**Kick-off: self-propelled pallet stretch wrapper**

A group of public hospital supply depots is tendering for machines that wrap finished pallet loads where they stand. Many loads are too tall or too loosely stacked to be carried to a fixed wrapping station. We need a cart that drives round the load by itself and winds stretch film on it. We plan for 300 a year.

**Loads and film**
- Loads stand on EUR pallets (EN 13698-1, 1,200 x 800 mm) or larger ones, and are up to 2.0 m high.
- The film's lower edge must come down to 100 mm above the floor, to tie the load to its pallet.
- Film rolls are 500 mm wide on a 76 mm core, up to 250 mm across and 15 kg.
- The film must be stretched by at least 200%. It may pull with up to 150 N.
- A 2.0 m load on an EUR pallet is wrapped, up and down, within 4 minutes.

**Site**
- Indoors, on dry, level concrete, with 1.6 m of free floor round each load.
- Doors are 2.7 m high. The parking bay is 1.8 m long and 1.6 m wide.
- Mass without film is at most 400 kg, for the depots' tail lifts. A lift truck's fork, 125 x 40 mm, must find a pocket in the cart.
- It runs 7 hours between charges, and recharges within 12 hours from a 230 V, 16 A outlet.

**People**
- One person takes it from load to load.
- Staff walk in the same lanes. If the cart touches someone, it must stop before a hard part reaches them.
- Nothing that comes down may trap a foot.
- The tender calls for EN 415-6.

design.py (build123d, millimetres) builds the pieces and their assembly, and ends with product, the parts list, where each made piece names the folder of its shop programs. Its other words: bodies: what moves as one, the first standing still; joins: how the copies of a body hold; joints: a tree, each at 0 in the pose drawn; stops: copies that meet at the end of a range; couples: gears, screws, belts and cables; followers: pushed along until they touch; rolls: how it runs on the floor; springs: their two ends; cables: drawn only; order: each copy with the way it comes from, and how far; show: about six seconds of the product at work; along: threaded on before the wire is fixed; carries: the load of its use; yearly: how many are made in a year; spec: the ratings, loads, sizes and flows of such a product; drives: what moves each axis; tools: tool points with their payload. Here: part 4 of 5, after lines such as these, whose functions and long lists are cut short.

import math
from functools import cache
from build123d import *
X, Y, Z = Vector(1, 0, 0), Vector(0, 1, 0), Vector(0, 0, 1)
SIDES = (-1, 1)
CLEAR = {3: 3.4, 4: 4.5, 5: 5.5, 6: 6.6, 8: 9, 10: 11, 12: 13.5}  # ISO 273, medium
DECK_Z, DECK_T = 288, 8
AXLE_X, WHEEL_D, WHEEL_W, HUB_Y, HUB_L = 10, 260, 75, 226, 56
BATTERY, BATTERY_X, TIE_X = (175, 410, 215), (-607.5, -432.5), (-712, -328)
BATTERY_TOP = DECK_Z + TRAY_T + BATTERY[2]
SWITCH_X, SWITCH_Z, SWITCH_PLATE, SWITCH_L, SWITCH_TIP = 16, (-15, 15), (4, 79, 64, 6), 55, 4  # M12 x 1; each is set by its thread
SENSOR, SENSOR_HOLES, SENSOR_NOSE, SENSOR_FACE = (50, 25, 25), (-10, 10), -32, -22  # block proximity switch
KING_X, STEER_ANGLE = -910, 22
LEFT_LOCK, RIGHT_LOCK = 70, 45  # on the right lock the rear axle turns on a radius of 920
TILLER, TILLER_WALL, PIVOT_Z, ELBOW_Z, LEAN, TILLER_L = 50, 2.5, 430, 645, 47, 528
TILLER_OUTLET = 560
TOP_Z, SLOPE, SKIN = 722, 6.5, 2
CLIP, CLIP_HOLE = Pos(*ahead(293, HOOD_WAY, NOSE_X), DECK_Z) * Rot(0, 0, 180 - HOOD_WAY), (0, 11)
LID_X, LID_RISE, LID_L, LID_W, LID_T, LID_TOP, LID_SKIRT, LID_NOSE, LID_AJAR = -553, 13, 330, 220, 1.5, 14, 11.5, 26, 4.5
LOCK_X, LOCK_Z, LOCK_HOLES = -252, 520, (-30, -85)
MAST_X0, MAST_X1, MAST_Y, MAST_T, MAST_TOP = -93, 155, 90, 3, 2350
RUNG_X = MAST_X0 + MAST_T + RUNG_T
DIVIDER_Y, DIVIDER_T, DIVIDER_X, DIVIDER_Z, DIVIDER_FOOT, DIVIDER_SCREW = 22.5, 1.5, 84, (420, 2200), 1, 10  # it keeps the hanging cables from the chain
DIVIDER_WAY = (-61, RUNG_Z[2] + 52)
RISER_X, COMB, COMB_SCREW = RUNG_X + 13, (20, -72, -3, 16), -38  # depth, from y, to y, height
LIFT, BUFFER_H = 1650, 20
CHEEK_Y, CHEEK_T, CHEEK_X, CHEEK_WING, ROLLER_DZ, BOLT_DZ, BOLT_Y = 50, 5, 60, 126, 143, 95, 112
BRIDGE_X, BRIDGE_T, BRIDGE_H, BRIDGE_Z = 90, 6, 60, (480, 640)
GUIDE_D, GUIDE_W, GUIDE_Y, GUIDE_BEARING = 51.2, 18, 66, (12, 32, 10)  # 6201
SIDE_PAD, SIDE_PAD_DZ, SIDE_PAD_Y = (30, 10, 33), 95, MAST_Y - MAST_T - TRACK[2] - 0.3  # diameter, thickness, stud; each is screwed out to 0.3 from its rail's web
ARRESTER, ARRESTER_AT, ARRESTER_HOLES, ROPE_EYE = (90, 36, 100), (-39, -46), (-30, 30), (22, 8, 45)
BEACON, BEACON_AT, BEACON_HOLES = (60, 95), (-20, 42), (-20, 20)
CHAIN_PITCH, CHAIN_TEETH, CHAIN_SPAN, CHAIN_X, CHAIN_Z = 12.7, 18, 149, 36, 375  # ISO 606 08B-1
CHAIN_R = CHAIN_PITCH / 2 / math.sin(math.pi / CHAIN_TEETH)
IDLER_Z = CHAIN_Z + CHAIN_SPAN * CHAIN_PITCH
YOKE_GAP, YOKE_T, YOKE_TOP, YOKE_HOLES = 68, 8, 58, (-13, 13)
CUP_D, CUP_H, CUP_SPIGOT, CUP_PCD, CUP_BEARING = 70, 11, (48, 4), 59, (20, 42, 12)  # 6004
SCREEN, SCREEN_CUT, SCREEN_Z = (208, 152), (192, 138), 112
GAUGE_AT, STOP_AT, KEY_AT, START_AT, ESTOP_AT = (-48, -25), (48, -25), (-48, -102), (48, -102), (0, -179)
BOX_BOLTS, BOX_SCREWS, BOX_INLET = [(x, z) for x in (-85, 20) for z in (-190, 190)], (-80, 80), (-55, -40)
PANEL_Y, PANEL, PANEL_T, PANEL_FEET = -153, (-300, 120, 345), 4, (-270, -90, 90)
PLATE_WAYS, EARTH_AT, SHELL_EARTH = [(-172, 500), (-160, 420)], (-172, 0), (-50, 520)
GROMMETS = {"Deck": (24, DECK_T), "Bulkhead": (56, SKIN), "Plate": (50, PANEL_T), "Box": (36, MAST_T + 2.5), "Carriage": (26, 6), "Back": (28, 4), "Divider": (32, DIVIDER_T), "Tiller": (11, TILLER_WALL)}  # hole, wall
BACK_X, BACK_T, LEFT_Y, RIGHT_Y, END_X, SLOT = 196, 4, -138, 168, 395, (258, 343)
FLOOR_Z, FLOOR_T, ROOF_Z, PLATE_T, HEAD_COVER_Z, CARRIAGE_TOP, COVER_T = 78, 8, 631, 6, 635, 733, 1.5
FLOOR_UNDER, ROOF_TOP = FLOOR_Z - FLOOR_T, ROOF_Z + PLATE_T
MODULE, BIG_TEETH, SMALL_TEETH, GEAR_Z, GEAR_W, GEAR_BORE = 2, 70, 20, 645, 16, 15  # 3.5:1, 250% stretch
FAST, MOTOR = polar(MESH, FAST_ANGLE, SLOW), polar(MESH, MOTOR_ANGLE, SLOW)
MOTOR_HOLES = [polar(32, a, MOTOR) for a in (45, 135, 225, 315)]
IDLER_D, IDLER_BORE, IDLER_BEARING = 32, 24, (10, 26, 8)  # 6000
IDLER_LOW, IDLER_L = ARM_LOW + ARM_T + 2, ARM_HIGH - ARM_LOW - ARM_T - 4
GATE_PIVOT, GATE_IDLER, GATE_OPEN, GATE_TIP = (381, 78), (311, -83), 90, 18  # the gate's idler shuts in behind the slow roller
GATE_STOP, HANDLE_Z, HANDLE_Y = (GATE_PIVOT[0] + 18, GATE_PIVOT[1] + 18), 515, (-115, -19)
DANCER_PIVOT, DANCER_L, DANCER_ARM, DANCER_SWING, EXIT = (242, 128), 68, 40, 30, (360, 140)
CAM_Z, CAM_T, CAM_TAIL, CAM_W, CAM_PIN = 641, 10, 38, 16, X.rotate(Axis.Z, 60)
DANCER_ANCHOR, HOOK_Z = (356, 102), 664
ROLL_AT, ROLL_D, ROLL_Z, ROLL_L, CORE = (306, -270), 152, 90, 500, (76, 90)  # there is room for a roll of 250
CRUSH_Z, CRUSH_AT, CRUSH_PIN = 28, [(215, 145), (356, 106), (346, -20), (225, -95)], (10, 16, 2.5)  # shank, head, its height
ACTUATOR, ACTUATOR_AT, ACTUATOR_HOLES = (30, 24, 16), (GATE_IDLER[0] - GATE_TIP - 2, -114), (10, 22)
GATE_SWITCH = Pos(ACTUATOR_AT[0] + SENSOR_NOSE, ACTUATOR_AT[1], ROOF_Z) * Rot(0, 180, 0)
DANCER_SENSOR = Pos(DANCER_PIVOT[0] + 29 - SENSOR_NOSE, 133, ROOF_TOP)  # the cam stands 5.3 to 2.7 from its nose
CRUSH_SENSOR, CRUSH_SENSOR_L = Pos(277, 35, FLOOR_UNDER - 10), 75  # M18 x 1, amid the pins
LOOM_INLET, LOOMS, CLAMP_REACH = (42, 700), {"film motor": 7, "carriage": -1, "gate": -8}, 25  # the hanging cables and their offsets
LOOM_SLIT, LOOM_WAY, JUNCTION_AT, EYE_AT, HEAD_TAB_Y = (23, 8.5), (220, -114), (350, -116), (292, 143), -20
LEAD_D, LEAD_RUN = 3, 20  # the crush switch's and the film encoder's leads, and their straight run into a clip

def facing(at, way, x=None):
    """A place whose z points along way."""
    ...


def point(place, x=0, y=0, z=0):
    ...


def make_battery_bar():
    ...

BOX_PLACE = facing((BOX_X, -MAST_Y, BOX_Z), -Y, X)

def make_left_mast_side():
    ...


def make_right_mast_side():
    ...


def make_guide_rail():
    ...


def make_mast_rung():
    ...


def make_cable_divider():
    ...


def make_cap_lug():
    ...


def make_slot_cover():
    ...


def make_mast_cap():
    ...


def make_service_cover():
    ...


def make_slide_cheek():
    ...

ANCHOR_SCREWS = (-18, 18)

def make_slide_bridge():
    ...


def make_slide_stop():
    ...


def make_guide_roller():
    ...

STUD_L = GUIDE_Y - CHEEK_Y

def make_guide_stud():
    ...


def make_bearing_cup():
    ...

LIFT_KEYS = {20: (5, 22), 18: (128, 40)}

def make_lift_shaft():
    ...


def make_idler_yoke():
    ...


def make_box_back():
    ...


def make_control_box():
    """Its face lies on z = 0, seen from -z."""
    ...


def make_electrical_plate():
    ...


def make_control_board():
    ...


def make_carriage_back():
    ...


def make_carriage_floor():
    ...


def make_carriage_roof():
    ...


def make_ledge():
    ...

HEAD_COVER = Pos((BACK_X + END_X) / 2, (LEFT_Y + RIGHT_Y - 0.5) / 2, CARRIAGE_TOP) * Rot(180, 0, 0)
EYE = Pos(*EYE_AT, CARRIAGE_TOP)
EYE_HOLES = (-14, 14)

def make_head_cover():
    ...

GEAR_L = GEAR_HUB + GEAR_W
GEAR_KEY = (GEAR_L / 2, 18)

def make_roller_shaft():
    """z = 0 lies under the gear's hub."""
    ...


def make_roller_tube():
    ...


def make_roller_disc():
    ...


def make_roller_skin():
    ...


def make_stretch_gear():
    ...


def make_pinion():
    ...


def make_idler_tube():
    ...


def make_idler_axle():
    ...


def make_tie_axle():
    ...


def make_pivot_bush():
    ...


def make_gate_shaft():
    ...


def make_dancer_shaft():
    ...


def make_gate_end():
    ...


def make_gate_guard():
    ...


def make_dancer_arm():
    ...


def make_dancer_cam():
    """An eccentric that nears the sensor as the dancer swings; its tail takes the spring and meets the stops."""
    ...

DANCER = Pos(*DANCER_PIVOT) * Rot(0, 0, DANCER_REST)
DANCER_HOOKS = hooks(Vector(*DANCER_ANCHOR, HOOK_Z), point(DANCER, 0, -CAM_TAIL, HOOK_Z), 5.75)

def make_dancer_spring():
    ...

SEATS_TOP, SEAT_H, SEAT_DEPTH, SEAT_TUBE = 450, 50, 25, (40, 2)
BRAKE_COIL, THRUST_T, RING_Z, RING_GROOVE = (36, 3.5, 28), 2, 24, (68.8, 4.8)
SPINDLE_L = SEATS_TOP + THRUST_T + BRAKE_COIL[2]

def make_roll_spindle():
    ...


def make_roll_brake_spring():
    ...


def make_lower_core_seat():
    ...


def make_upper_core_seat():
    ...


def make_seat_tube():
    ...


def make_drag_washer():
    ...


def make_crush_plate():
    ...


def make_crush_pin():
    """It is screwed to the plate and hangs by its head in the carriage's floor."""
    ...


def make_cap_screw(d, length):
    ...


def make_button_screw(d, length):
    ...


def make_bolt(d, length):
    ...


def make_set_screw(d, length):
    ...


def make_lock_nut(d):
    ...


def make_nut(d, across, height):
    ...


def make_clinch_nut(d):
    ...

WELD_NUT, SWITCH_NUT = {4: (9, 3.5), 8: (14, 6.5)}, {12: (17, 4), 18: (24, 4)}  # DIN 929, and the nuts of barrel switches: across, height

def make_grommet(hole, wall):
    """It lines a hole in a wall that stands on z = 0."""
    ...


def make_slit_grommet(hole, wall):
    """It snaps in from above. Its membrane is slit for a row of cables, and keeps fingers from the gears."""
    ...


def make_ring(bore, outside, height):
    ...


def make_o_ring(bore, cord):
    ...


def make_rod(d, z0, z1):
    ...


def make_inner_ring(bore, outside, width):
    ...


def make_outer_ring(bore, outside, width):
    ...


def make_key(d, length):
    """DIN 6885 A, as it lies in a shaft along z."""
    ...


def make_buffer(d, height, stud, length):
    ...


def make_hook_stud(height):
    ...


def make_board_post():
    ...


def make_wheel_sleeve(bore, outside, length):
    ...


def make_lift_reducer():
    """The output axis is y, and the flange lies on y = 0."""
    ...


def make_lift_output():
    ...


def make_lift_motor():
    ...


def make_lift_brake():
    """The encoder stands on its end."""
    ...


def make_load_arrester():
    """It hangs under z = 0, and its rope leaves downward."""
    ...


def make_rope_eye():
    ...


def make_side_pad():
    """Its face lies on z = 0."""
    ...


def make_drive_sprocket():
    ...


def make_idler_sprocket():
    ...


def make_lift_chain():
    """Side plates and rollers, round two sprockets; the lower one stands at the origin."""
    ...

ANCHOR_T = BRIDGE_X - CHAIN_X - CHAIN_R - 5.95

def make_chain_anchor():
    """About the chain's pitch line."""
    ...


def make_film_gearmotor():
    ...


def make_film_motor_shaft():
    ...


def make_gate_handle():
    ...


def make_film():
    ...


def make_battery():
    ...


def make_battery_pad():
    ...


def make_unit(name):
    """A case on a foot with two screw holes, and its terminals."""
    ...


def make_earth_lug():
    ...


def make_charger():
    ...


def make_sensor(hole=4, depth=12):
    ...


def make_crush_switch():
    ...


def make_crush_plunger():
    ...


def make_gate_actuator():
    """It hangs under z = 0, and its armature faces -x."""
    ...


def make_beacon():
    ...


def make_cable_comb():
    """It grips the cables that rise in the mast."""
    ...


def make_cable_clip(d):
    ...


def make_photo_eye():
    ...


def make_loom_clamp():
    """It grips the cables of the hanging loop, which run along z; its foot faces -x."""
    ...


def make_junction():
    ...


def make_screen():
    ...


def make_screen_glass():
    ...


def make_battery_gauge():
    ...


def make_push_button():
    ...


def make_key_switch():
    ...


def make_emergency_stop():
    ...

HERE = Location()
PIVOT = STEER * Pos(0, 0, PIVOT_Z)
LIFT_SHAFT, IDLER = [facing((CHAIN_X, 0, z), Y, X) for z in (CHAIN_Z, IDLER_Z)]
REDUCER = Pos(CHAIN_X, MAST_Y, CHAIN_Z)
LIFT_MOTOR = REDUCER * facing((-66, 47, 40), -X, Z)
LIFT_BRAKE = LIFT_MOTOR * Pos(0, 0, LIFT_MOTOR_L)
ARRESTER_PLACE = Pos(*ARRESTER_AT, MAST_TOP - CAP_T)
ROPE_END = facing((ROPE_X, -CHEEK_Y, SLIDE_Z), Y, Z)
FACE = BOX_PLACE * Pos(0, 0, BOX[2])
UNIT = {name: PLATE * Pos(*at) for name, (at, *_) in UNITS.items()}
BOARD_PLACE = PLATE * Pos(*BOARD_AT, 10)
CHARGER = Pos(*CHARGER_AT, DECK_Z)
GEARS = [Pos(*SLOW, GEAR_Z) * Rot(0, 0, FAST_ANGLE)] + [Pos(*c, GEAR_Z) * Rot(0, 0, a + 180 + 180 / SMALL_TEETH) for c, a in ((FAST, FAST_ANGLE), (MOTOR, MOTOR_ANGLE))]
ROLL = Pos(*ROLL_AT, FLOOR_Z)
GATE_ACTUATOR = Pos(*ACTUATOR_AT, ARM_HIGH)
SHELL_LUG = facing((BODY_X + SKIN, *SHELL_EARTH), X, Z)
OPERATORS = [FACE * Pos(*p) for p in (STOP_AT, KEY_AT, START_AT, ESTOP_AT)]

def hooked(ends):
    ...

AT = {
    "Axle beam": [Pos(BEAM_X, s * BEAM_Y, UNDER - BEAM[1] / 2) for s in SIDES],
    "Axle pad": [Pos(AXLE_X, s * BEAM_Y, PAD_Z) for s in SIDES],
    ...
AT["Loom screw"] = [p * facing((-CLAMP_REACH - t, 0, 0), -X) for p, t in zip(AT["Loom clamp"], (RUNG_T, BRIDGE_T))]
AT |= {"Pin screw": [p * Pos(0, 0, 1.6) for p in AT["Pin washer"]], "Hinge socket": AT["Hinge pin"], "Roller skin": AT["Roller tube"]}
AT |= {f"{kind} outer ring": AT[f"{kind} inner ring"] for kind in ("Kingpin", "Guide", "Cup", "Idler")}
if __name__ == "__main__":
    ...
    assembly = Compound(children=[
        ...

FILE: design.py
        HERE * make_left_mast_side(),  # Left mast side-1
        HERE * make_right_mast_side(),  # Right mast side-1
        *[p * make_guide_rail() for p in AT["Guide rail"]],  # Guide rail
        *[p * make_mast_rung() for p in AT["Mast rung"]],  # Mast rung
        HERE * make_cable_divider(),  # Cable divider-1
        *[p * make_clinch_nut(4) for p in AT["Divider nut"]],  # Divider nut
        *[p * make_cable_comb() for p in AT["Cable comb"]],  # Cable comb
        *[p * make_button_screw(4, 10) for p in AT["Rung screw"]],  # Rung screw
        *[p * make_cap_lug() for p in AT["Cap lug"]],  # Cap lug
        HERE * make_slot_cover(),  # Slot cover-1
        Pos(0, 0, MAST_TOP) * make_mast_cap(),  # Mast cap-1
        Pos(*BEACON_AT, MAST_TOP) * make_beacon(),  # Beacon-1
        *[p * make_button_screw(4, 12) for p in AT["Beacon screw"]],  # Beacon screw
        ARRESTER_PLACE * make_load_arrester(),  # Load arrester-1
        *[p * make_cap_screw(8, 20) for p in AT["Arrester screw"]],  # Arrester screw
        ROPE_END * make_rope_eye(),  # Rope eye-1
        ROPE_END * facing((0, 0, -CHEEK_T), -Z) * make_bolt(8, 25),  # Rope bolt-1
        ROPE_END * Pos(0, 0, ROPE_EYE[1]) * make_lock_nut(8),  # Rope nut-1
        facing((MAST_X0 - SKIN, 0, 0), X, Y) * make_service_cover(),  # Service cover-1
        *[p * make_clinch_nut(5) for p in AT["Service cover nut"]],  # Service cover nut
        *[p * make_clinch_nut(6) for p in AT["Mast wall nut"]],  # Mast wall nut
        *[p * make_bolt(12, 35) for p in AT["Mast bolt"]],  # Mast bolt
        *[p * make_lock_nut(12) for p in AT["Mast nut"]],  # Mast nut
        *[p * make_cap_screw(8, 20) for p in AT["Cap screw"]],  # Cap screw
        *[p * make_button_screw(5, 8) for p in AT["Panel screw"]],  # Panel screw
        *[p * make_buffer(20, BUFFER_H, 6, 6) for p in AT["Rubber buffer"]],  # Rubber buffer
        *[p * make_slide_cheek() for p in AT["Slide cheek"]],  # Slide cheek
        *[p * make_slide_bridge() for p in AT["Slide bridge"]],  # Slide bridge
        *[p * make_slide_stop() for p in AT["Slide stop"]],  # Slide stop
        *[p * make_guide_roller() for p in AT["Guide roller"]],  # Guide roller
        *[p * make_guide_stud() for p in AT["Guide stud"]],  # Guide stud
        *[p * make_inner_ring(*GUIDE_BEARING) for p in AT["Guide inner ring"]],  # Guide inner ring
        *[p * make_outer_ring(*GUIDE_BEARING) for p in AT["Guide outer ring"]],  # Guide outer ring
        *[p * make_ring(10.5, 20, 2) for p in AT["Guide washer"]],  # Guide washer
        *[p * make_lock_nut(10) for p in AT["Guide nut"]],  # Guide nut
        *[p * make_side_pad() for p in AT["Side pad"]],  # Side pad
        *[p * make_nut(10, 16, 5) for p in AT["Side pad nut"]],  # Side pad nut
        REDUCER * make_lift_reducer(),  # Lift reducer-1
        LIFT_MOTOR * make_lift_motor(),  # Lift motor-1
        LIFT_BRAKE * make_lift_brake(),  # Lift brake-1
        LIFT_SHAFT * Pos(0, 0, MAST_Y) * make_lift_output(),  # Lift output-1
        *[p * make_cap_screw(6, 16) for p in AT["Reducer screw"]],  # Reducer screw
        LIFT_SHAFT * make_lift_shaft(),  # Lift shaft-1
        LIFT_SHAFT * Pos(0, 0, LIFT_KEYS[20][0]) * make_key(20, LIFT_KEYS[20][1]),  # Sprocket key-1
        LIFT_SHAFT * Pos(0, 0, LIFT_KEYS[18][0]) * make_key(18, LIFT_KEYS[18][1]),  # Reducer key-1
        LIFT_SHAFT * Pos(0, 0, MAST_Y + 79) * make_ring(6.4, 24, 2),  # Shaft washer-1
        LIFT_SHAFT * Pos(0, 0, MAST_Y + 81) * make_cap_screw(6, 16),  # Shaft screw-1
        LIFT_SHAFT * make_drive_sprocket(),  # Drive sprocket-1
        LIFT_SHAFT * facing((-20, 0, 13), -X) * make_set_screw(6, 10),  # Sprocket set screw-1
        facing((CHAIN_X, 0, CHAIN_Z), -Y, X) * make_lift_chain(),  # Lift chain-1
        Pos(CHAIN_X + CHAIN_R, 0, BRIDGE_Z[0]) * make_chain_anchor(),  # Chain anchor-1
        *[p * make_cap_screw(6, 16) for p in AT["Anchor screw"]],  # Anchor screw
        IDLER * make_idler_sprocket(),  # Idler sprocket-1
        IDLER * make_wheel_sleeve(12.2, 20, YOKE_GAP),  # Idler sleeve-1
        Pos(CHAIN_X, 0, IDLER_Z) * make_idler_yoke(),  # Idler yoke-1
        IDLER * facing((0, 0, -YOKE_GAP / 2 - YOKE_T), -Z) * make_bolt(12, 100),  # Idler bolt-1
        IDLER * Pos(0, 0, YOKE_GAP / 2 + YOKE_T) * make_lock_nut(12),  # Idler nut-1
        *[p * make_cap_screw(8, 35) for p in AT["Tension screw"]],  # Tension screw
        *[p * make_nut(8, 13, 6.8) for p in AT["Tension nut"]],  # Tension nut
        *[p * make_bearing_cup() for p in AT["Bearing cup"]],  # Bearing cup
        *[p * make_inner_ring(*CUP_BEARING) for p in AT["Cup inner ring"]],  # Cup inner ring
        *[p * make_outer_ring(*CUP_BEARING) for p in AT["Cup outer ring"]],  # Cup outer ring
        *[p * make_button_screw(5, 16) for p in AT["Cup screw"]],  # Cup screw
        *[p * make_button_screw(5, 20) for p in AT["Lift cup screw"]],  # Lift cup screw
        *[p * make_lock_nut(5) for p in AT["Lift cup nut"]],  # Lift cup nut
        BOX_PLACE * make_box_back(),  # Box back-1
        *[p * make_clinch_nut(4) for p in AT["Box nut"]],  # Box nut
        *[p * make_button_screw(6, 10) for p in AT["Box bolt"]],  # Box bolt
        FACE * Rot(0, 180, 0) * make_control_box(),  # Control box-1
        *[p * make_button_screw(4, 8) for p in AT["Box screw"]],  # Box screw
        FACE * Pos(0, SCREEN_Z) * make_screen(),  # Touch screen-1
        FACE * Pos(0, SCREEN_Z) * make_screen_glass(),  # Screen glass-1
        FACE * Pos(*GAUGE_AT) * make_battery_gauge(),  # Battery gauge-1

        OPERATORS[0] * make_push_button(),  # Stop button-1
        OPERATORS[1] * make_key_switch(),  # Key switch-1
        OPERATORS[2] * make_push_button(),  # Start button-1
        OPERATORS[3] * make_emergency_stop(),  # Emergency stop-1
        *[p * make_ring(22, 29, 6) for p in AT["Button nut"]],  # Button nut
        Pos(0, PANEL_Y, 0) * make_electrical_plate(),  # Electrical plate-1
        *[p * make_cap_screw(6, 10) for p in AT["Plate screw"]],  # Plate screw
        UNIT["Traction driver"] * make_unit("Traction driver"),  # Traction driver-1
        *[p * make_unit("Lift driver") for p in AT["Motor driver"]],  # Motor driver
        UNIT["Safety relay"] * make_unit("Safety relay"),  # Safety relay-1
        UNIT["Contactor"] * make_unit("Contactor"),  # Contactor-1
        UNIT["Fuse"] * make_unit("Fuse"),  # Fuse-1
        UNIT["Control fuse"] * make_unit("Control fuse"),  # Control fuse-1
        UNIT["Charger fuse"] * make_unit("Charger fuse"),  # Charger fuse-1
        UNIT["Yaw sensor"] * make_unit("Yaw sensor"),  # Yaw sensor-1
        UNIT["Bus bars"] * make_unit("Bus bars"),  # Bus bars-1
        *[p * make_button_screw(4, 8) for p in AT["Unit screw"]],  # Unit screw
        BOARD_PLACE * make_control_board(),  # Control board-1
        *[p * make_board_post() for p in AT["Board post"]],  # Board post
        *[p * make_cap_screw(3, 6) for p in AT["Board screw"]],  # Board screw
        CHARGER * make_charger(),  # Charger-1
        *[p * make_earth_lug() for p in AT["Earth lug"]],  # Earth lug
        Pos(*EARTH_AT, DECK_Z + 1) * make_cap_screw(6, 10),  # Earth screw-1
        SHELL_LUG * facing((0, 0, -SKIN), -Z) * make_button_screw(6, 12),  # Shell earth screw-1
        SHELL_LUG * Pos(0, 0, 1) * make_lock_nut(6),  # Shell earth nut-1
        CLIP * make_cable_clip(5),  # Cable clip-1
        *[p * make_battery() for p in AT["Battery"]],  # Battery
        *[p * make_battery_pad() for p in AT["Battery pad"]],  # Battery pad
        Pos(0, 0, BATTERY_TOP) * make_battery_bar(),  # Battery bar-1
        *[p * make_rod(8, -245, 0) for p in AT["Tie rod"]],  # Tie rod
        *[p * make_lock_nut(8) for p in AT["Tie nut"]],  # Tie nut
        HERE * make_carriage_back(),  # Carriage back-1
        Pos(0, 0, FLOOR_Z) * make_carriage_floor(),  # Carriage floor-1
        Pos(0, 0, ROOF_Z) * make_carriage_roof(),  # Carriage roof-1
        *[p * make_ledge() for p in AT["Ledge"]],  # Ledge
        *[p * make_button_screw(6, 16) for p in AT["Roof screw"]],  # Roof screw
        *[p * make_rod(6, 0, 20) for p in AT["Roof dowel"]],  # Roof dowel
        *[p * make_cap_screw(8, 20) for p in AT["Carriage screw"]],  # Carriage screw
        *[p * make_nut(8, *WELD_NUT[8]) for p in AT["Carriage nut"]],  # Carriage nut
        HEAD_COVER * make_head_cover(),  # Head cover-1
        EYE * make_photo_eye(),  # Photo eye-1
        *[p * make_button_screw(4, 8) for p in AT["Eye screw"]],  # Eye screw
        Pos(*JUNCTION_AT, ROOF_TOP) * make_junction(),  # Junction block-1
        *[p * make_roller_shaft() for p in AT["Roller shaft"]],  # Roller shaft
        *[p * make_roller_tube() for p in AT["Roller tube"]],  # Roller tube
        *[p * make_roller_disc() for p in AT["Roller disc"]],  # Roller disc
        *[p * make_roller_skin() for p in AT["Roller skin"]],  # Roller skin
        GEARS[0] * make_stretch_gear(),  # Stretch gear-1
        *[p * make_pinion() for p in AT["Pinion"]],  # Pinion
        *[p * make_key(GEAR_BORE, GEAR_KEY[1]) for p in AT["Gear key"]],  # Gear key
        *[p * make_ring(5.5, 22, 2) for p in AT["Gear washer"]],  # Gear washer
        *[p * make_cap_screw(5, 12) for p in AT["Gear screw"]],  # Gear screw
        Pos(*MOTOR, ROOF_Z) * make_film_gearmotor(),  # Film gearmotor-1
        GEARS[2] * make_film_motor_shaft(),  # Film motor shaft-1
        *[p * make_cap_screw(5, 16) for p in AT["Motor screw"]],  # Motor screw
        *[p * make_idler_tube() for p in AT["Idler tube"]],  # Idler tube
        *[p * make_idler_axle() for p in AT["Idler axle"]],  # Idler axle
        Pos(*EXIT, IDLER_LOW) * make_tie_axle(),  # Tie axle-1
        *[p * make_inner_ring(*IDLER_BEARING) for p in AT["Idler inner ring"]],  # Idler inner ring
        *[p * make_outer_ring(*IDLER_BEARING) for p in AT["Idler outer ring"]],  # Idler outer ring
        *[p * make_button_screw(5, 16) for p in AT["Idler screw"]],  # Idler screw
        *[p * make_pivot_bush() for p in AT["Pivot bush"]],  # Pivot bush
        Pos(*GATE_PIVOT) * make_gate_shaft(),  # Gate shaft-1
        *[p * make_gate_end() for p in AT["Gate end"]],  # Gate end
        HERE * make_gate_guard(),  # Gate guard-1
        Pos(END_X, 0, HANDLE_Z) * make_gate_handle(),  # Gate handle-1
        *[p * make_button_screw(4, 8) for p in AT["Handle screw"]],  # Handle screw
        GATE_SWITCH * make_sensor(),  # Gate magnet switch-1
        GATE_ACTUATOR * make_gate_actuator(),  # Gate actuator-1
        *[p * make_button_screw(4, 12) for p in AT["Actuator screw"]],  # Actuator screw
        Pos(*GATE_STOP, FLOOR_UNDER) * make_rod(8, 0, 16),  # Gate dowel-1
        DANCER * make_dancer_shaft(),  # Dancer shaft-1
        *[p * make_dancer_arm() for p in AT["Dancer arm"]],  # Dancer arm
        DANCER * Pos(0, 0, CAM_Z) * make_dancer_cam(),  # Dancer cam-1
        DANCER * facing((0, 0, CAM_Z + CAM_T / 2), CAM_PIN) * Pos(0, 0, -16) * make_rod(5, 0, 40),  # Cam pin-1
        DANCER * Pos(0, -CAM_TAIL, CAM_Z + CAM_T) * make_hook_stud(HOOK_Z - CAM_Z - CAM_T),  # Cam stud-1
        Pos(*DANCER_ANCHOR, ROOF_TOP) * make_hook_stud(HOOK_Z - ROOF_TOP),  # Anchor stud-1
        hooked(DANCER_HOOKS) * make_dancer_spring(),  # Dancer spring-1
        *[p * make_rod(6, 0, 20) for p in AT["Stop dowel"]],  # Stop dowel
        DANCER_SENSOR * make_sensor(CLEAR[4], SENSOR[2]),  # Dancer sensor-1
        *[p * make_cap_screw(4, 30) for p in AT["Dancer sensor screw"]],  # Dancer sensor screw
        ROLL * make_roll_spindle(),  # Roll spindle-1
        ROLL * make_drag_washer(),  # Drag washer-1
        ROLL * Pos(0, 0, 2) * make_lower_core_seat(),  # Lower core seat-1
        ROLL * Pos(0, 0, 2 + SEAT_H - SEAT_DEPTH) * make_seat_tube(),  # Seat tube-1
        ROLL * Pos(0, 0, SEATS_TOP - SEAT_H) * make_upper_core_seat(),  # Upper core seat-1
        ROLL * Pos(0, 0, 2 + RING_Z) * make_o_ring(68, 4),  # Core ring-1
        ROLL * Pos(0, 0, SEATS_TOP) * make_ring(25.5, 50, THRUST_T),  # Thrust washer-1
        ROLL * Pos(0, 0, SEATS_TOP + THRUST_T) * make_roll_brake_spring(),  # Roll brake spring-1
        ROLL * Pos(0, 0, SPINDLE_L) * make_ring(10.5, 40, 3),  # Brake washer-1
        Pos(*ROLL_AT, ROLL_Z) * make_ring(*CORE, ROLL_L),  # Film core-1
        Pos(*ROLL_AT, ROLL_Z) * make_film(),  # Film-1
        Pos(0, 0, CRUSH_Z) * make_crush_plate(),  # Crush plate-1
        CRUSH_SENSOR * make_crush_switch(),  # Crush switch-1
        CRUSH_SENSOR * make_crush_plunger(),  # Crush plunger-1
        *[p * make_nut(18, *SWITCH_NUT[18]) for p in AT["Crush switch nut"]],  # Crush switch nut
        *[p * make_crush_pin() for p in AT["Crush pin"]],  # Crush pin
        *[p * make_button_screw(6, 12) for p in AT["Crush screw"]],  # Crush screw
        *[p * make_loom_clamp() for p in AT["Loom clamp"]],  # Loom clamp
        *[p * make_button_screw(4, 12) for p in AT["Loom screw"]],  # Loom screw
        *[p * make_grommet(*GROMMETS["Deck"]) for p in AT["Deck grommet"]],  # Deck grommet
        *[p * make_grommet(*GROMMETS["Bulkhead"]) for p in AT["Bulkhead grommet"]],  # Bulkhead grommet
        *[p * make_grommet(*GROMMETS["Plate"]) for p in AT["Plate grommet"]],  # Plate grommet
        facing((*LOOM_WAY, ROOF_TOP), -Z, Y) * make_slit_grommet(*GROMMETS["Carriage"]),  # Carriage grommet-1
        facing((BACK_X, *LOOM_INLET), X, Z) * make_slit_grommet(*GROMMETS["Back"]),  # Back grommet-1
        facing((DIVIDER_WAY[0], DIVIDER_Y, DIVIDER_WAY[1]), -Y) * make_grommet(*GROMMETS["Divider"]),  # Divider grommet-1
        BOX_PLACE * Pos(*BOX_INLET, -MAST_T) * make_grommet(*GROMMETS["Box"]),  # Box grommet-1
        PIVOT * facing((0, TILLER / 2, TILLER_OUTLET - PIVOT_Z), -Y) * make_grommet(*GROMMETS["Tiller"]),  # Tiller grommet-1
        *[p * make_cable_clip(LEAD_D) for p in AT["Lead clip"]],  # Lead clip
        *[p * make_button_screw(4, 8) for p in AT["Lead clip screw"]],  # Lead clip screw
    ])


# ---- The product

def copies(*names):
    """"Skirt" is every copy of that piece, "Skirt-1" one, "Skirt-1..3" a run of them."""
    found = []
    for name in names:
        piece, _, numbers = name.partition("-")
        first, _, last = numbers.partition("..")
        run = range(int(first), int(last or first) + 1) if numbers else range(1, len(AT.get(piece, [HERE])) + 1)
        found += [f"{piece}-{k}" for k in run]
    return found


def made(material, finish, *names, **words):
    return {name: {"folder": name.lower().replace(" ", "_"), "material": material, "finish": finish, **words} for name in names}


def standard(size, *names, **words):
    return {name: {"bought": size, **words} for name in names}


def bought(what, finish, grams, material="mild steel S235", **words):
    return {"bought": what, "finish": finish, "material": material, "grams": grams, **words}


PITCH = {3: 0.5, 4: 0.7, 5: 0.8, 6: 1, 8: 1.25, 10: 1.5, 12: 1.75, 16: 2}


def thread(d, start, way, length, male=False, pitch=None):
    return {"male": male, "d": d, "pitch": pitch or PITCH[d], "from": list(start), "to": list(Vector(start) + way * length)}


def barrel(d):
    return [thread(d, (0, 0, 0), -Z, 14, True, 1)]


BLACK, ORANGE, ZINC = "#263033 paint", "#ff9412 paint", "zinc steel"
S235, S355, DC01 = "mild steel S235", "structural steel S355", "steel DC01"
TRANSAXLE = "transaxle: 24 V 400 W 2650 rpm DC motor with encoder and suppression, 27:1 gearbox, differential, 5 N m spring brake with hand release"
LIFT_GEARMOTOR = "worm gearbox size 040, 60:1, self-locking, with 24 V 200 W 1500 rpm DC motor, 2 N m spring brake, encoder and suppression"
FILM_GEARMOTOR = "24 V 250 W 2560 rpm DC motor with 8:1 gearhead, encoder and suppression"
REAR_WHEEL, FRONT_WHEEL = "drive wheel 260 x 75, solid rubber on aluminium, keyed bore 20", "polyurethane wheel 180 x 50 with sealed ball bearings and axle sleeve"
FEELER_WHEEL, IDLER_UNIT = "treaded wheel 320 x 90 with sealed ball bearings and axle sleeve", "idler sprocket 08B-1, 18 teeth, with sealed ball bearing and sleeve"
DOOR_LOCK, HINGE, HMI = "swing-handle cam lock with key", "weld-on lift-off hinge 14 x 60 with 105 degree stop", "7 inch touch screen 24 V 6 W, RS-485"
ISOLATOR, CHAIN = "main switch 63 A DC, red on yellow", "roller chain ISO 606 08B-1, 316 links"
CRUSH_UNIT = "safety limit switch M18 x 1, sprung plunger with 28 of travel, two positive-break contacts"
SENSOR_THREADS = [thread(4, (x, 0, 0), Z, 12) for x in SENSOR_HOLES]

pieces = {
    **made(S235, BLACK, "Deck", "Fork sleeve", "Spine", "Buffer post", "Axle beam", "Axle pad", "Skirt", "Rear skirt", "Left rail", "Right rail", "Cover tab", "Battery tray", "Pod wall", "Pod top", "Pod cap", "Pod front",
           "Fork crown", "Corner vane", "Fork leg", "Spindle clamp", "Clevis floor", "Clevis cheek", "Tiller stop", "Tiller post", "Tiller neck", "Grip loop",
           "Mast foot", "Left mast side", "Right mast side", "Guide rail", "Mast rung", "Cap lug", "Slot cover", "Mast cap", "Slide cheek", "Slide bridge", "Slide stop"),
    **made(S355, BLACK, "Head tube", "Stop pin", "Spring anchor", "Spring post", "Kingpin", "Steering hub", "Feeler arm"),
    **made(DC01, BLACK, "Body shell", "Right panel", "Side door", "Service cover", "Box back", "Control box", "Crush plate"),
    **made(DC01, ORANGE, "Hood wall", "Hood top", "Lid", "Head cover", "Gate guard"),
    **made(S235, ORANGE, "Carriage back", "Carriage floor", "Carriage roof", "Ledge", "Gate end", "Gate shaft"),
    **made(S235, ZINC, "Battery bar", "Switch plate", "Strip spacer", "Idler yoke", "Electrical plate", "Dancer arm", "Dancer shaft", "Dancer cam"),
    **made(S235, "steel", "Roller tube", "Roller disc"),
    **made(S355, "steel", "Roller shaft", "Kingpin spacer"),
    **made("steel C45", ZINC, "Feeler spindle", "Tiller pin", "Guide stud", "Lift shaft", "Roll spindle"),
    **made("steel C45", "blackened steel", "Stretch gear", "Pinion"),
    **made("free-cutting steel 11SMnPb30", ZINC, "Bearing cup", "Idler axle", "Tie axle", "Crush pin"),
    **made("stainless steel 304", "stainless steel", "Button plate", "Left lid bracket", "Right lid bracket"),
    **made("spring steel", "blackened steel", "Bumper spring", "Steering spring", "Dancer spring", "Tiller spring", "Roll brake spring"),
    **made("aluminium 6061-T6", "aluminium", "Idler tube", "Seat tube"),
    **made("aluminium 5052-H32", "aluminium", "Cable divider"),
    **made("acetal (POM)", "white plastic", "Guide roller"),
    **made("acetal (POM)", "black plastic", "Coil arbor", "Lower core seat", "Upper core seat", "Drag washer"),
    **made("phosphor bronze", "bronze", "Pivot bush"),
    **made("PP", "#2c332f plastic", "Bumper hoop"),
    **made("TPU", "#22272b rubber", "Roller skin"),
    **made("FR4", "green", "Control board"),
    **standard("ISO7380 M4x8, thread lock", "Button plate screw", "Lead clip screw"),
    **standard("ISO7380 M4x8", "Lock screw", "Inlet screw", "Box screw", "Unit screw", "Eye screw", "Handle screw"),
    **standard("ISO7380 M4x10", "Rung screw"),
    **standard("ISO7380 M4x12", "Loom screw", "Sensor screw", "Beacon screw"),
    **standard("ISO7380 M4x12, thread lock", "Actuator screw"),
    **standard("ISO7380 M4x16", "Long sensor screw"),
    **standard("ISO7380 M5x8", "Panel screw", "Cover screw"),
    **standard("ISO7380 M5x10, thread lock", "Lock cam screw"),
    **standard("ISO7380 M5x12", "Bracket screw"),
    **standard("ISO7380 M5x16, thread lock", "Cup screw", "Idler screw"),
    **standard("ISO7380 M5x20", "Lift cup screw"),
    **standard("ISO7380 M6x10, thread lock", "Box bolt", "Pod screw"),
    **standard("ISO7380 M6x12", "Shell earth screw"),
    **standard("ISO7380 M6x12, thread lock", "Pin screw", "Crush screw"),
    **standard("ISO7380 M6x16", "Lid screw"),
    **standard("ISO7380 M6x16", "Bumper screw", finish="blackened steel"),
    **standard("ISO7380 M6x25", "Strip screw", finish="blackened steel"),
    **standard("ISO7380 M6x16, thread lock", "Roof screw"),
    **standard("ISO4762 M3x6", "Board screw"),
    **standard("ISO4762 M4x30", "Dancer sensor screw"),
    **standard("ISO4762 M5x12, thread lock", "Gear screw"),
    **standard("ISO4762 M5x16, thread lock", "Motor screw"),
    **standard("ISO4762 M6x10, thread lock", "Plate screw", "Earth screw"),
    **standard("ISO4762 M6x16, thread lock", "Shaft screw", "Anchor screw", "Reducer screw"),
    **standard("ISO4762 M8x20, thread lock", "Carriage screw", "Cap screw", "Arrester screw"),
    **standard("ISO4762 M8x35", "Tension screw"),
    **standard("ISO4762 M10x20, thread lock", "Axle screw"),
    **standard("ISO4762 M12x30, thread lock", "Kingpin screw"),
    **standard("ISO4017 M8x25", "Rope bolt"),
    **standard("ISO4017 M10x25, thread lock", "Spindle screw"),
    **standard("ISO4017 M12x35", "Mast bolt"),
    **standard("ISO4017 M12x90", "Front axle bolt"),
    **standard("ISO4017 M12x100", "Idler bolt"),
    **standard("ISO4026 M6x10, thread lock", "Sprocket set screw"),
    **standard("ISO4026 M10x16", "Clamp screw"),
    **standard("ISO4032 M8", "Tension nut"),
    **standard("ISO4035 M10", "Side pad nut"),
    **standard("ISO7040 M5", "Bracket nut", "Lift cup nut"),
    **standard("ISO7040 M6", "Bumper nut", "Lid nut", "Shell earth nut"),
    **standard("ISO7040 M8", "Tie nut", "Buffer nut", "Rope nut"),
    **standard("ISO7040 M10", "Guide nut"),
    **standard("ISO7040 M12", "Front axle nut", "Mast nut", "Idler nut"),
    **standard("ISO7040 M16", "Wheel nut", finish="blackened steel"),
    **standard("ISO7089 M10", "Guide washer"),
    **standard("ISO7089 M16", "Wheel washer"),
    **standard("NYLON M6", "Friction washer"),
    **standard("ROD M8x245", "Tie rod"),
    **standard("CLINCH M4", "Box nut", "Divider nut"),
    **standard("CLINCH M5", "Service cover nut"),
    **standard("CLINCH M6", "Mast wall nut"),
    **standard("ISO2338 5x40", "Cam pin"),
    **standard("ISO2338 8x16", "Gate dowel"),
    **standard("ISO2338 6x20", "Stop dowel", "Roof dowel"),
    **standard("ORING 68x4", "Core ring"),
    **standard("BEARING 6000", "Idler inner ring", "Idler outer ring"),
    **standard("BEARING 6004", "Cup inner ring", "Cup outer ring"),
    **standard("BEARING 6201", "Guide inner ring", "Guide outer ring"),
    "Kingpin inner ring": bought("ball bearing 6206-2RS, 30 x 62 x 16", "steel", 70, "bearing steel 100Cr6"),
    "Kingpin outer ring": bought("ball bearing 6206-2RS, 30 x 62 x 16", "steel", 130, "bearing steel 100Cr6"),
    "Neck nut": bought("weld nut DIN 929 M4", BLACK, 1, threads=[thread(4, (0, 0, 0), Z, WELD_NUT[4][1])]),
    "Carriage nut": bought("weld nut DIN 929 M8", ORANGE, 6, threads=[thread(8, (0, 0, 0), Z, WELD_NUT[8][1])]),
    "Large washer": bought("large washer ISO 7093, 10", ZINC, 12),
    "Pin washer": bought("large washer ISO 7093, 6", ZINC, 3),
    "Brake washer": bought("end washer 10.5 x 40 x 3", ZINC, 27),
    "Thrust washer": bought("thrust washer 25.5 x 50 x 2, hardened", "steel", 23, "bearing steel 100Cr6"),
    "Shaft washer": bought("end washer 6.4 x 24 x 2", ZINC, 7),
    "Gear washer": bought("end washer 5.5 x 22 x 2", ZINC, 6),
    "Wheel key": bought("parallel key DIN 6885 A 6 x 6 x 40", "steel", 11, "steel C45"),
    "Reducer key": bought("parallel key DIN 6885 A 6 x 6 x 40", "steel", 11, "steel C45"),
    "Sprocket key": bought("parallel key DIN 6885 A 6 x 6 x 22", "steel", 6, "steel C45"),
    "Kingpin key": bought("parallel key DIN 6885 A 8 x 7 x 25", "steel", 10, "steel C45"),
    "Gear key": bought("parallel key DIN 6885 A 5 x 5 x 18", "steel", 3, "steel C45"),
    "Rubber buffer": bought("rubber buffer 20 x 20, 70 Shore A, with M6 stud", "black rubber", 12, "rubber NR", threads=[thread(6, (0, 0, 0), -Z, 6, True)]),
    "Steering buffer": bought("rubber buffer 40 x 40, 70 Shore A, with M8 stud", "black rubber", 80, "rubber NR", threads=[thread(8, (0, 0, 0), -Z, 20, True)]),
    "Cam stud": bought("spring anchor stud M8 x 18", ZINC, 22, threads=[thread(8, (0, 0, 0), -Z, 6, True)]),
    "Anchor stud": bought("spring anchor stud M8 x 32", ZINC, 38, threads=[thread(8, (0, 0, 0), -Z, 6, True)]),
    "Side pad": bought("adjustable slide pad 30, acetal on a steel stud M10 x 33", "white plastic", 30, threads=[thread(10, (0, 0, -SIDE_PAD[1]), -Z, SIDE_PAD[2], True)]),
    "Board post": bought("hexagon spacer M3 x 10, male and female", "brass", 2, "brass C360", threads=[thread(3, (0, 0, 0), -Z, 6, True), thread(3, (0, 0, 10), -Z, 7)]),
    "Transaxle": bought(TRANSAXLE, "#55595c paint", 7500, "aluminium A380"),
    "Traction motor": bought(TRANSAXLE, "black paint", 5200),
    "Traction brake": bought(TRANSAXLE, ZINC, 1200),
    "Half shaft": bought(TRANSAXLE, "steel", 900, "alloy steel 42CrMo4", threads=[thread(16, (0, 0, HUB_L - 1), Z, 24, True)]),
    "Rear rim": bought(REAR_WHEEL, "#c4c6c0 paint", 1900, "aluminium A380"),
    "Rear tyre": bought(REAR_WHEEL, "#7b807b rubber", 2300, "rubber NR"),
    "Front tyre": bought(FRONT_WHEEL, "#6a706c rubber", 550, "TPU"),
    "Front rim": bought(FRONT_WHEEL, "#8e9490 paint", 900, "aluminium A380"),
    "Front sleeve": bought(FRONT_WHEEL, ZINC, 150),
    "Feeler tyre": bought(FEELER_WHEEL, "black rubber", 1500, "rubber NR"),
    "Feeler rim": bought(FEELER_WHEEL, "#9a9c9e paint", 1000),
    "Feeler sleeve": bought(FEELER_WHEEL, ZINC, 250),
    "Lift reducer": bought(LIFT_GEARMOTOR, "#3d64a0 paint", 1900, "aluminium A380"),
    "Lift motor": bought(LIFT_GEARMOTOR, "black paint", 3300),
    "Lift brake": bought(LIFT_GEARMOTOR, ZINC, 650),
    "Load arrester": bought("load arrester 100 kg: inertia reel with 2 m of 4 mm steel rope, locks at 0.5 m/s", ZINC, 1500, threads=[thread(8, (x, 0, 0), -Z, 18) for x in ARRESTER_HOLES]),
    "Rope eye": bought("swaged eye terminal for 4 mm steel rope, M8", "stainless steel", 30, "stainless steel 316"),
    "Lift output": bought(LIFT_GEARMOTOR, "steel", 600),
    "Drive sprocket": bought("sprocket 08B-1, 18 teeth, hardened, keyed bore 20", "blackened steel", 400, "steel C45", threads=[thread(6, (-10, 0, 13), -X, 13)]),
    "Idler sprocket": bought(IDLER_UNIT, "blackened steel", 280, "steel C45"),
    "Idler sleeve": bought(IDLER_UNIT, ZINC, 130),
    "Lift chain": bought(CHAIN, "blackened steel", 2800, "steel C45"),
    "Chain anchor": bought("chain anchor 08B-1 with two connecting links", "blackened steel", 170, "steel C45", threads=[thread(6, (BRIDGE_X - CHAIN_X - CHAIN_R, 0, z), -X, ANCHOR_T) for z in ANCHOR_SCREWS]),
    "Film gearmotor": bought(FILM_GEARMOTOR, "black paint", 4600, threads=[thread(5, (x - MOTOR[0], y - MOTOR[1], 0), -Z, 14) for x, y in MOTOR_HOLES]),
    "Film motor shaft": bought(FILM_GEARMOTOR, "steel", 200, threads=[thread(5, (0, 0, GEAR_L - 1), -Z, 16)]),
    "Flush pull": bought("snap-in flush pull 100 x 28", "#b4bcc8 plastic", 18, "ABS"),
    "Hinge pin": bought(HINGE, "#566064 paint", 60),
    "Hinge socket": bought(HINGE, "#566064 paint", 50),
    "Lock case": bought(DOOR_LOCK, "#30302f paint", 130, "zinc", threads=[thread(4, (0, y, 0), Z, 8) for y in LOCK_HOLES]),
    "Lock cylinder": bought(DOOR_LOCK, "chrome", 20, "zinc"),
    "Lock handle": bought(DOOR_LOCK, "#30302f paint", 80, "zinc", threads=[thread(5, (0, 0, -22), Z, 11)]),
    "Lock cam": bought("lock cam 47 x 3", ZINC, 20),
    "Gate handle": bought("bow handle 96, M4", "chrome", 45, threads=[thread(4, (0, y, 0), X, 9) for y in HANDLE_Y]),
    "Battery": bought("lead-acid battery 12 V 120 Ah, M8 posts", "#4a4d52 plastic", 35000, "PP"),
    "Battery pad": bought("self-adhesive EPDM foam strip 300 x 20 x 3", "black rubber", 3, "rubber EPDM"),
    "Charger": bought("battery charger 230 V to 24 V 15 A, earthed, fused, with drive inhibit", "aluminium", 2200, "aluminium 6063-T6"),
    "Charging inlet": bought("appliance inlet 230 V 16 A with earth and spring lid", "#cfd2e0 plastic", 110, "PA6", threads=[thread(4, (s * 32, 0, 0), Z, 10) for s in SIDES]),
    "Earth lug": bought("ring terminal M6, 2.5 mm2", "tin", 2, "copper"),
    "Main switch": bought(ISOLATOR, "#ffd23c plastic", 140, "PA6", threads=barrel(22)),
    "Main switch knob": bought(ISOLATOR, "#c83a1e plastic", 15, "PA6"),
    "Fuse": bought("slow fuse 63 A in its holder", "black plastic", 90, "PBT-GF30 V0"),
    "Control fuse": bought("blade fuse 5 A in its holder", "black plastic", 25, "PBT-GF30 V0"),
    "Charger fuse": bought("blade fuse 20 A in its holder, stud terminals", "black plastic", 30, "PBT-GF30 V0"),
    "Yaw sensor": bought("yaw-rate sensor 24 V, 100 degrees a second, 0 to 10 V", "#2a2c30 plastic", 60, "PBT-GF30"),
    "Beacon": bought("flashing beacon with sounder 24 V 3 W", "#ffb020 plastic", 170, "PC", threads=[thread(4, (x, 0, 0), Z, 10) for x in BEACON_HOLES]),
    "Contactor": bought("DC contactor 24 V, 100 A continuous, breaks 400 A, with mirror contact", "black plastic", 450, "PBT-GF30 V0"),
    "Bus bars": bought("distribution block 100 A: plus bar with two 30 A blade fuses, minus bar", "#b03028 plastic", 260, "PBT-GF30 V0"),
    "Safety relay": bought("safety relay 24 V, two channels, monitored reset, feedback loop, two outputs", "#e6c619 plastic", 220, "PC-ABS V0"),
    "Traction driver": bought("DC traction controller 24 V 70 A with pre-charge, brake output, two enable inputs and a slow-speed input", "#2a2c30 plastic", 420, "PC-ABS V0"),
    "Motor driver": bought("DC motor driver 24 V 30 A, H-bridge, with pre-charge, brake output, an enable input and one for each direction", "aluminium", 230, "aluminium 6063-T6"),
    "Junction block": bought("terminal block, 12 poles, 30 A", "#8c9096 plastic", 50, "PA6 V0"),
    "Loom clamp": bought("clamp for three cables, M4", "black plastic", 10, "PA6", threads=[thread(4, (-CLAMP_REACH, 0, 0), X, 10)]),
    "Cable comb": bought("clamp strip for eight cables, M4", "black plastic", 20, "PA6", threads=[thread(4, (RUNG_X, COMB_SCREW, 0), X, 8)]),
    "Cable clip": bought("cable clip 5, M4", "black plastic", 2, "PA6"),
    "Lead clip": bought("cable clip 3, M4", "black plastic", 1, "PA6"),
    "Proximity switch": bought("inductive proximity switch 24 V, top face, 10 mm, normally closed", "#30343a plastic", 50, "PBT-GF30", threads=SENSOR_THREADS),
    "Bumper switch": bought("safety limit switch M12 x 1, plunger with 3 of overtravel, two positive-break changeover contacts", "nickel", 35, "brass C360", threads=[thread(12, (0, 0, SWITCH_TIP), Z, SWITCH_L - 6 - SWITCH_TIP, True, 1)]),
    "Crush switch": bought(CRUSH_UNIT, "nickel", 75, "brass C360", threads=[thread(18, (0, 0, 0), Z, CRUSH_SENSOR_L - 6, True, 1)]),
    "Crush plunger": bought(CRUSH_UNIT, "stainless steel", 20, "stainless steel 303"),
    **{f"{name} switch nut": bought(f"switch nut M{d} x 1", "nickel", d // 3, "brass C360", threads=[thread(d, (0, 0, 0), Z, SWITCH_NUT[d][1], pitch=1)]) for name, d in (("Bumper", 12), ("Crush", 18))},
    "Dancer sensor": bought("analogue inductive sensor 24 V, 2 to 8 mm, 0 to 10 V", "#e0b818 plastic", 50, "PBT-GF30"),
    "Gate magnet switch": bought("coded magnetic safety switch 24 V, two contacts, with 50 N holding magnet", "black plastic", 70, "PBT-GF30", threads=SENSOR_THREADS),
    "Gate actuator": bought("coded magnet actuator with armature plate, M4", "black plastic", 35, "PBT-GF30", threads=[thread(4, (x, 0, 0), -Z, 12) for x in ACTUATOR_HOLES]),
    "Photo eye": bought("diffuse photo-eye 24 V, 1 m", "#e4cdc8 plastic", 45, "PC", threads=[thread(4, (x, 0, 0), Z, 10) for x in EYE_HOLES]),
    "Touch screen": bought(HMI, "#a3b2c4 plastic", 620, "PC-ABS"),
    "Screen glass": bought(HMI, "#f4f8ff plastic", 80, "glass"),
    "Battery gauge": bought("battery gauge 24 V, snap-in", "#9fb9c0 plastic", 45, "ABS"),
    "Stop button": bought("push button 22, red, normally closed, 24 V", "#a8424e plastic", 45, "PA6", threads=barrel(22)),
    "Start button": bought("lit push button 22, green, 24 V, two contacts", "#3fe6a8 plastic", 50, "PA6", threads=barrel(22)),
    "Key switch": bought("key switch 22, 24 V: automatic, by hand, and a sprung third position", "#3c484c plastic", 65, "PA6", threads=barrel(22)),
    "Emergency stop": bought("emergency stop button 22, head 40, two normally closed contacts", "#d8343c plastic", 70, "PA6", threads=barrel(22)),
    "Button nut": bought("ring nut M22 x 1", "black plastic", 3, "PA6", threads=[thread(22, (0, 0, 0), Z, 6, pitch=1)]),
    "Drive button": bought("push button 12, 24 V", "stainless steel", 14, "stainless steel 304", threads=barrel(12)),
    "Drive button nut": bought("ring nut M12 x 1", ZINC, 3, threads=[thread(12, (0, 0, 0), Z, 4, pitch=1)]),
    **{f"{name} grommet": bought(f"rubber grommet for a {hole} hole in {wall:g} mm", "black rubber", round(hole / 6), "rubber EPDM") for name, (hole, wall) in GROMMETS.items()},
    "Film core": bought("stretch film roll 500, core 76", "#8d7a62 card", 600, "card", prop=True),
    "Film": bought("stretch film roll 500, core 76", "#e9eff0 plastic", 5400, "LDPE", prop=True),
}
pieces["Deck"]["threads"] = [thread(8, (x, 0, 0), Z, DECK_T) for x in TIE_X]
pieces["Switch plate"]["threads"] = [thread(12, (SWITCH_X, z, 0), Z, SWITCH_PLATE[3], pitch=1) for z in SWITCH_Z]
pieces["Guide stud"]["threads"] = [thread(10, (0, 0, -STUD_L - 1), -Z, 14, True)]


def joined(how, *rows):
    """Each row: one copy, and the copies that are joined to it."""
    return [[other, copies(row[0])[0], how] for row in rows for other in copies(*row[1:])]


def paired(how, these, those):
    return [[a, b, how] for a, b in zip(copies(*these), copies(*those), strict=True)]


joins = [
    # MIG fillets on frames and mast, TIG on the sheet covers
    *joined("weld", ("Deck", "Fork sleeve", "Spine", "Head tube", "Axle beam", "Skirt", "Rear skirt", "Left rail", "Right rail", "Buffer post", "Spring anchor", "Cover tab-1..8", "Cover tab-11..12", "Battery tray"),
            ("Spine", "Head tube", "Fork sleeve", "Stop pin-1"), ("Fork sleeve", "Axle beam"), ("Pod top", "Pod wall", "Pod front"), ("Skirt-1", "Pod wall", "Pod top"),
            ("Fork crown", "Fork leg", "Kingpin", "Spring post", "Stop pin-2", "Feeler arm"), ("Spring post", "Corner vane"), ("Feeler arm", "Spindle clamp"), ("Clevis floor", "Steering hub", "Clevis cheek"),
            ("Tiller stop-1", "Clevis cheek"), ("Tiller stop-2", "Clevis cheek"), ("Tiller stop-3", "Clevis cheek"), ("Tiller neck", "Tiller post", "Grip loop", "Neck nut"),
            ("Hood wall", "Hood top"), ("Body shell", "Cover tab-9", "Cover tab-13..14", "Hinge pin"), ("Side door", "Hinge socket"),
            ("Mast foot", "Left mast side", "Right mast side", "Slot cover"), ("Left mast side", "Guide rail-1", "Cap lug-1", "Mast rung"), ("Right mast side", "Guide rail-2", "Cap lug-2", "Mast rung"),
            ("Slide cheek-1", "Slide bridge", "Slide stop-1", "Slide stop-3"), ("Slide cheek-2", "Slide bridge", "Slide stop-2", "Slide stop-4"),
            ("Carriage back", "Carriage floor", "Ledge", "Carriage nut"), ("Carriage roof", "Cover tab-10"),
            ("Roller shaft-1", "Roller disc-1..2"), ("Roller tube-1", "Roller disc-1..2"), ("Roller shaft-2", "Roller disc-3..4"), ("Roller tube-2", "Roller disc-3..4"),
            ("Gate shaft", "Gate end"), ("Gate guard", "Gate end"), ("Dancer shaft", "Dancer arm")),
    *paired("weld", ["Axle pad"], ["Axle beam"]),
    *paired("glue", ["Roller skin"], ["Roller tube"]),
    *joined("glue", ("Battery tray", "Battery pad")),
    *joined("press", ("Head tube", "Kingpin outer ring"), ("Kingpin", "Kingpin inner ring"), ("Dancer cam", "Cam pin"), ("Lift shaft", "Cup inner ring-5"),
            ("Left mast side", "Service cover nut-1..4", "Mast wall nut-1..4"), ("Right mast side", "Service cover nut-5..8", "Mast wall nut-5..8"), ("Box back", "Box nut"), ("Cable divider", "Divider nut"),
            ("Roller shaft-1", "Cup inner ring-1", "Cup inner ring-3"), ("Roller shaft-2", "Cup inner ring-2", "Cup inner ring-4"),
            ("Idler axle-1", "Idler inner ring-1..2"), ("Idler axle-2", "Idler inner ring-3..4"), ("Tie axle", "Idler inner ring-5..6"),
            ("Idler tube-1", "Idler outer ring-1..2"), ("Idler tube-2", "Idler outer ring-3..4"), ("Idler tube-3", "Idler outer ring-5..6"),
            ("Carriage floor", "Pivot bush-1..2", "Gate dowel"), ("Carriage roof", "Pivot bush-3..4", "Stop dowel"), ("Ledge-1", "Roof dowel-1"), ("Ledge-2", "Roof dowel-2"), ("Seat tube", "Lower core seat", "Upper core seat"), ("Lower core seat", "Core ring")),
    *paired("press", ["Cup outer ring", "Guide outer ring", "Guide inner ring"], ["Bearing cup", "Guide roller", "Guide stud"]),  # the side pads take all sideways load off the rollers
    *joined("snap", ("Hood wall", "Flush pull"), ("Control box", "Touch screen", "Battery gauge")),  # the screen is drawn up by its own four screw clips
    *joined("rests", ("Lower core seat", "Film core"), ("Carriage floor", "Drag washer")),
]

bodies = {
    "chassis": copies("Deck"),
    **{f"{side} wheel": copies(*[f"{name}-{k}" for name in ("Half shaft", "Wheel key", "Rear rim", "Rear tyre", "Wheel washer", "Wheel nut")]) for k, side in ((1, "left"), (2, "right"))},
    "fork": copies("Fork crown", "Fork leg", "Kingpin", "Kingpin inner ring", "Kingpin spacer", "Spring post", "Corner vane", "Stop pin-2", "Front sleeve", "Front axle bolt", "Front axle nut", "Feeler arm", "Spindle clamp", "Clamp screw",
                   "Feeler spindle", "Feeler sleeve", "Large washer", "Spindle screw-1", "Spindle screw-4", "Kingpin key", "Steering hub", "Clevis floor", "Clevis cheek", "Kingpin screw", "Tiller stop", "Tiller pin", "Pin washer", "Pin screw", "Coil arbor", "Tiller spring"),
    "front wheel": copies("Front tyre", "Front rim"),
    "feeler wheel": copies("Feeler tyre", "Feeler rim"),
    "tiller": copies("Tiller post", "Tiller neck", "Grip loop", "Neck nut", "Button plate", "Button plate screw", "Drive button", "Drive button nut", "Tiller grommet"),
    "lid": copies("Lid"),
    "door": copies("Side door", "Hinge socket", "Lock case", "Lock cylinder", "Lock screw"),
    "lock": copies("Lock handle", "Lock cam", "Lock cam screw"),
    "lift shaft": copies("Lift shaft", "Lift output", "Sprocket key", "Reducer key", "Shaft washer", "Shaft screw", "Drive sprocket", "Sprocket set screw", "Cup inner ring-5"),
    "top sprocket": copies("Idler sprocket"),
    "carriage": copies("Slide cheek", "Slide bridge", "Slide stop", "Chain anchor", "Anchor screw", "Guide stud", "Guide inner ring", "Guide washer", "Guide nut", "Side pad", "Side pad nut", "Rope eye", "Rope bolt", "Rope nut",
                       "Carriage back", "Carriage floor", "Carriage roof", "Ledge", "Roof screw", "Roof dowel", "Carriage screw", "Carriage nut", "Head cover", "Cover tab-10", "Cover screw-13", "Panel screw-11..12",
                       "Photo eye", "Eye screw", "Junction block", "Unit screw-21..22", "Bearing cup-1..4", "Cup outer ring-1..4", "Cup screw", "Film gearmotor", "Motor screw",
                       "Tie axle", "Idler inner ring-5..6", "Idler screw-5..6", "Pivot bush", "Gate magnet switch", "Gate dowel", "Anchor stud", "Dancer spring", "Stop dowel", "Dancer sensor", "Dancer sensor screw", "Long sensor screw-3..4",
                       "Roll spindle", "Drag washer", "Thrust washer", "Roll brake spring", "Brake washer", "Spindle screw-2..3", "Crush switch", "Crush switch nut", "Carriage grommet", "Back grommet", "Loom clamp-2", "Loom screw-2",
                       "Lead clip", "Lead clip screw"),
    **{f"guide roller {k}": copies(f"Guide roller-{k}", f"Guide outer ring-{k}") for k in range(1, 5)},
    "slow roller": copies("Roller shaft-1", "Roller tube-1", "Roller disc-1..2", "Roller skin-1", "Stretch gear", "Gear key-1", "Gear washer-1", "Gear screw-1", "Cup inner ring-1", "Cup inner ring-3"),
    "fast roller": copies("Roller shaft-2", "Roller tube-2", "Roller disc-3..4", "Roller skin-2", "Pinion-1", "Gear key-2", "Gear washer-2", "Gear screw-2", "Cup inner ring-2", "Cup inner ring-4"),
    "film pinion": copies("Film motor shaft", "Pinion-2", "Gear key-3", "Gear washer-3", "Gear screw-3"),
    "gate": copies("Gate shaft", "Gate end", "Gate guard", "Gate handle", "Handle screw", "Gate actuator", "Actuator screw", "Idler axle-1", "Idler inner ring-1..2", "Idler screw-1..2"),
    "dancer": copies("Dancer shaft", "Dancer arm", "Dancer cam", "Cam pin", "Cam stud", "Idler axle-2", "Idler inner ring-3..4", "Idler screw-3..4"),
    **{f"{name} idler": copies(f"Idler tube-{k}", f"Idler outer ring-{2 * k - 1}..{2 * k}") for k, name in enumerate(("gate", "dancer", "exit"), 1)},
    "film roll": copies("Lower core seat", "Seat tube", "Upper core seat", "Core ring", "Film core", "Film"),
    "crush plate": copies("Crush plate", "Crush pin", "Crush screw"),
    "crush plunger": copies("Crush plunger"),
}


def way(place, direction):
    return point(place, *direction) - point(place)


def hinge(name, on, place, axis=Z, moves=None, **words):
    return {"name": name, "type": "hinge", "on": on, "moves": moves or name, "at": list(point(place)), "axis": list(way(place, axis)), **words}


def lid_angle(x, z, near):
    """How far the lid is open when its point x, z meets the hood."""
    reach = math.degrees(math.acos(-LID_RISE / math.hypot(x, z)))
    return min((math.degrees(math.atan2(x, z)) + s * reach for s in SIDES), key=lambda a: abs(a - near))


LID_RANGE = [lid_angle(LID_L - 2 * LID_T, -LID_SKIRT, 0) - LID_AJAR, lid_angle(-LID_NOSE, LID_TOP - 2 * LID_T - 1, 50) - LID_AJAR]
STEERING = [-LEFT_LOCK - STEER_ANGLE, RIGHT_LOCK - STEER_ANGLE]  # to the right is positive
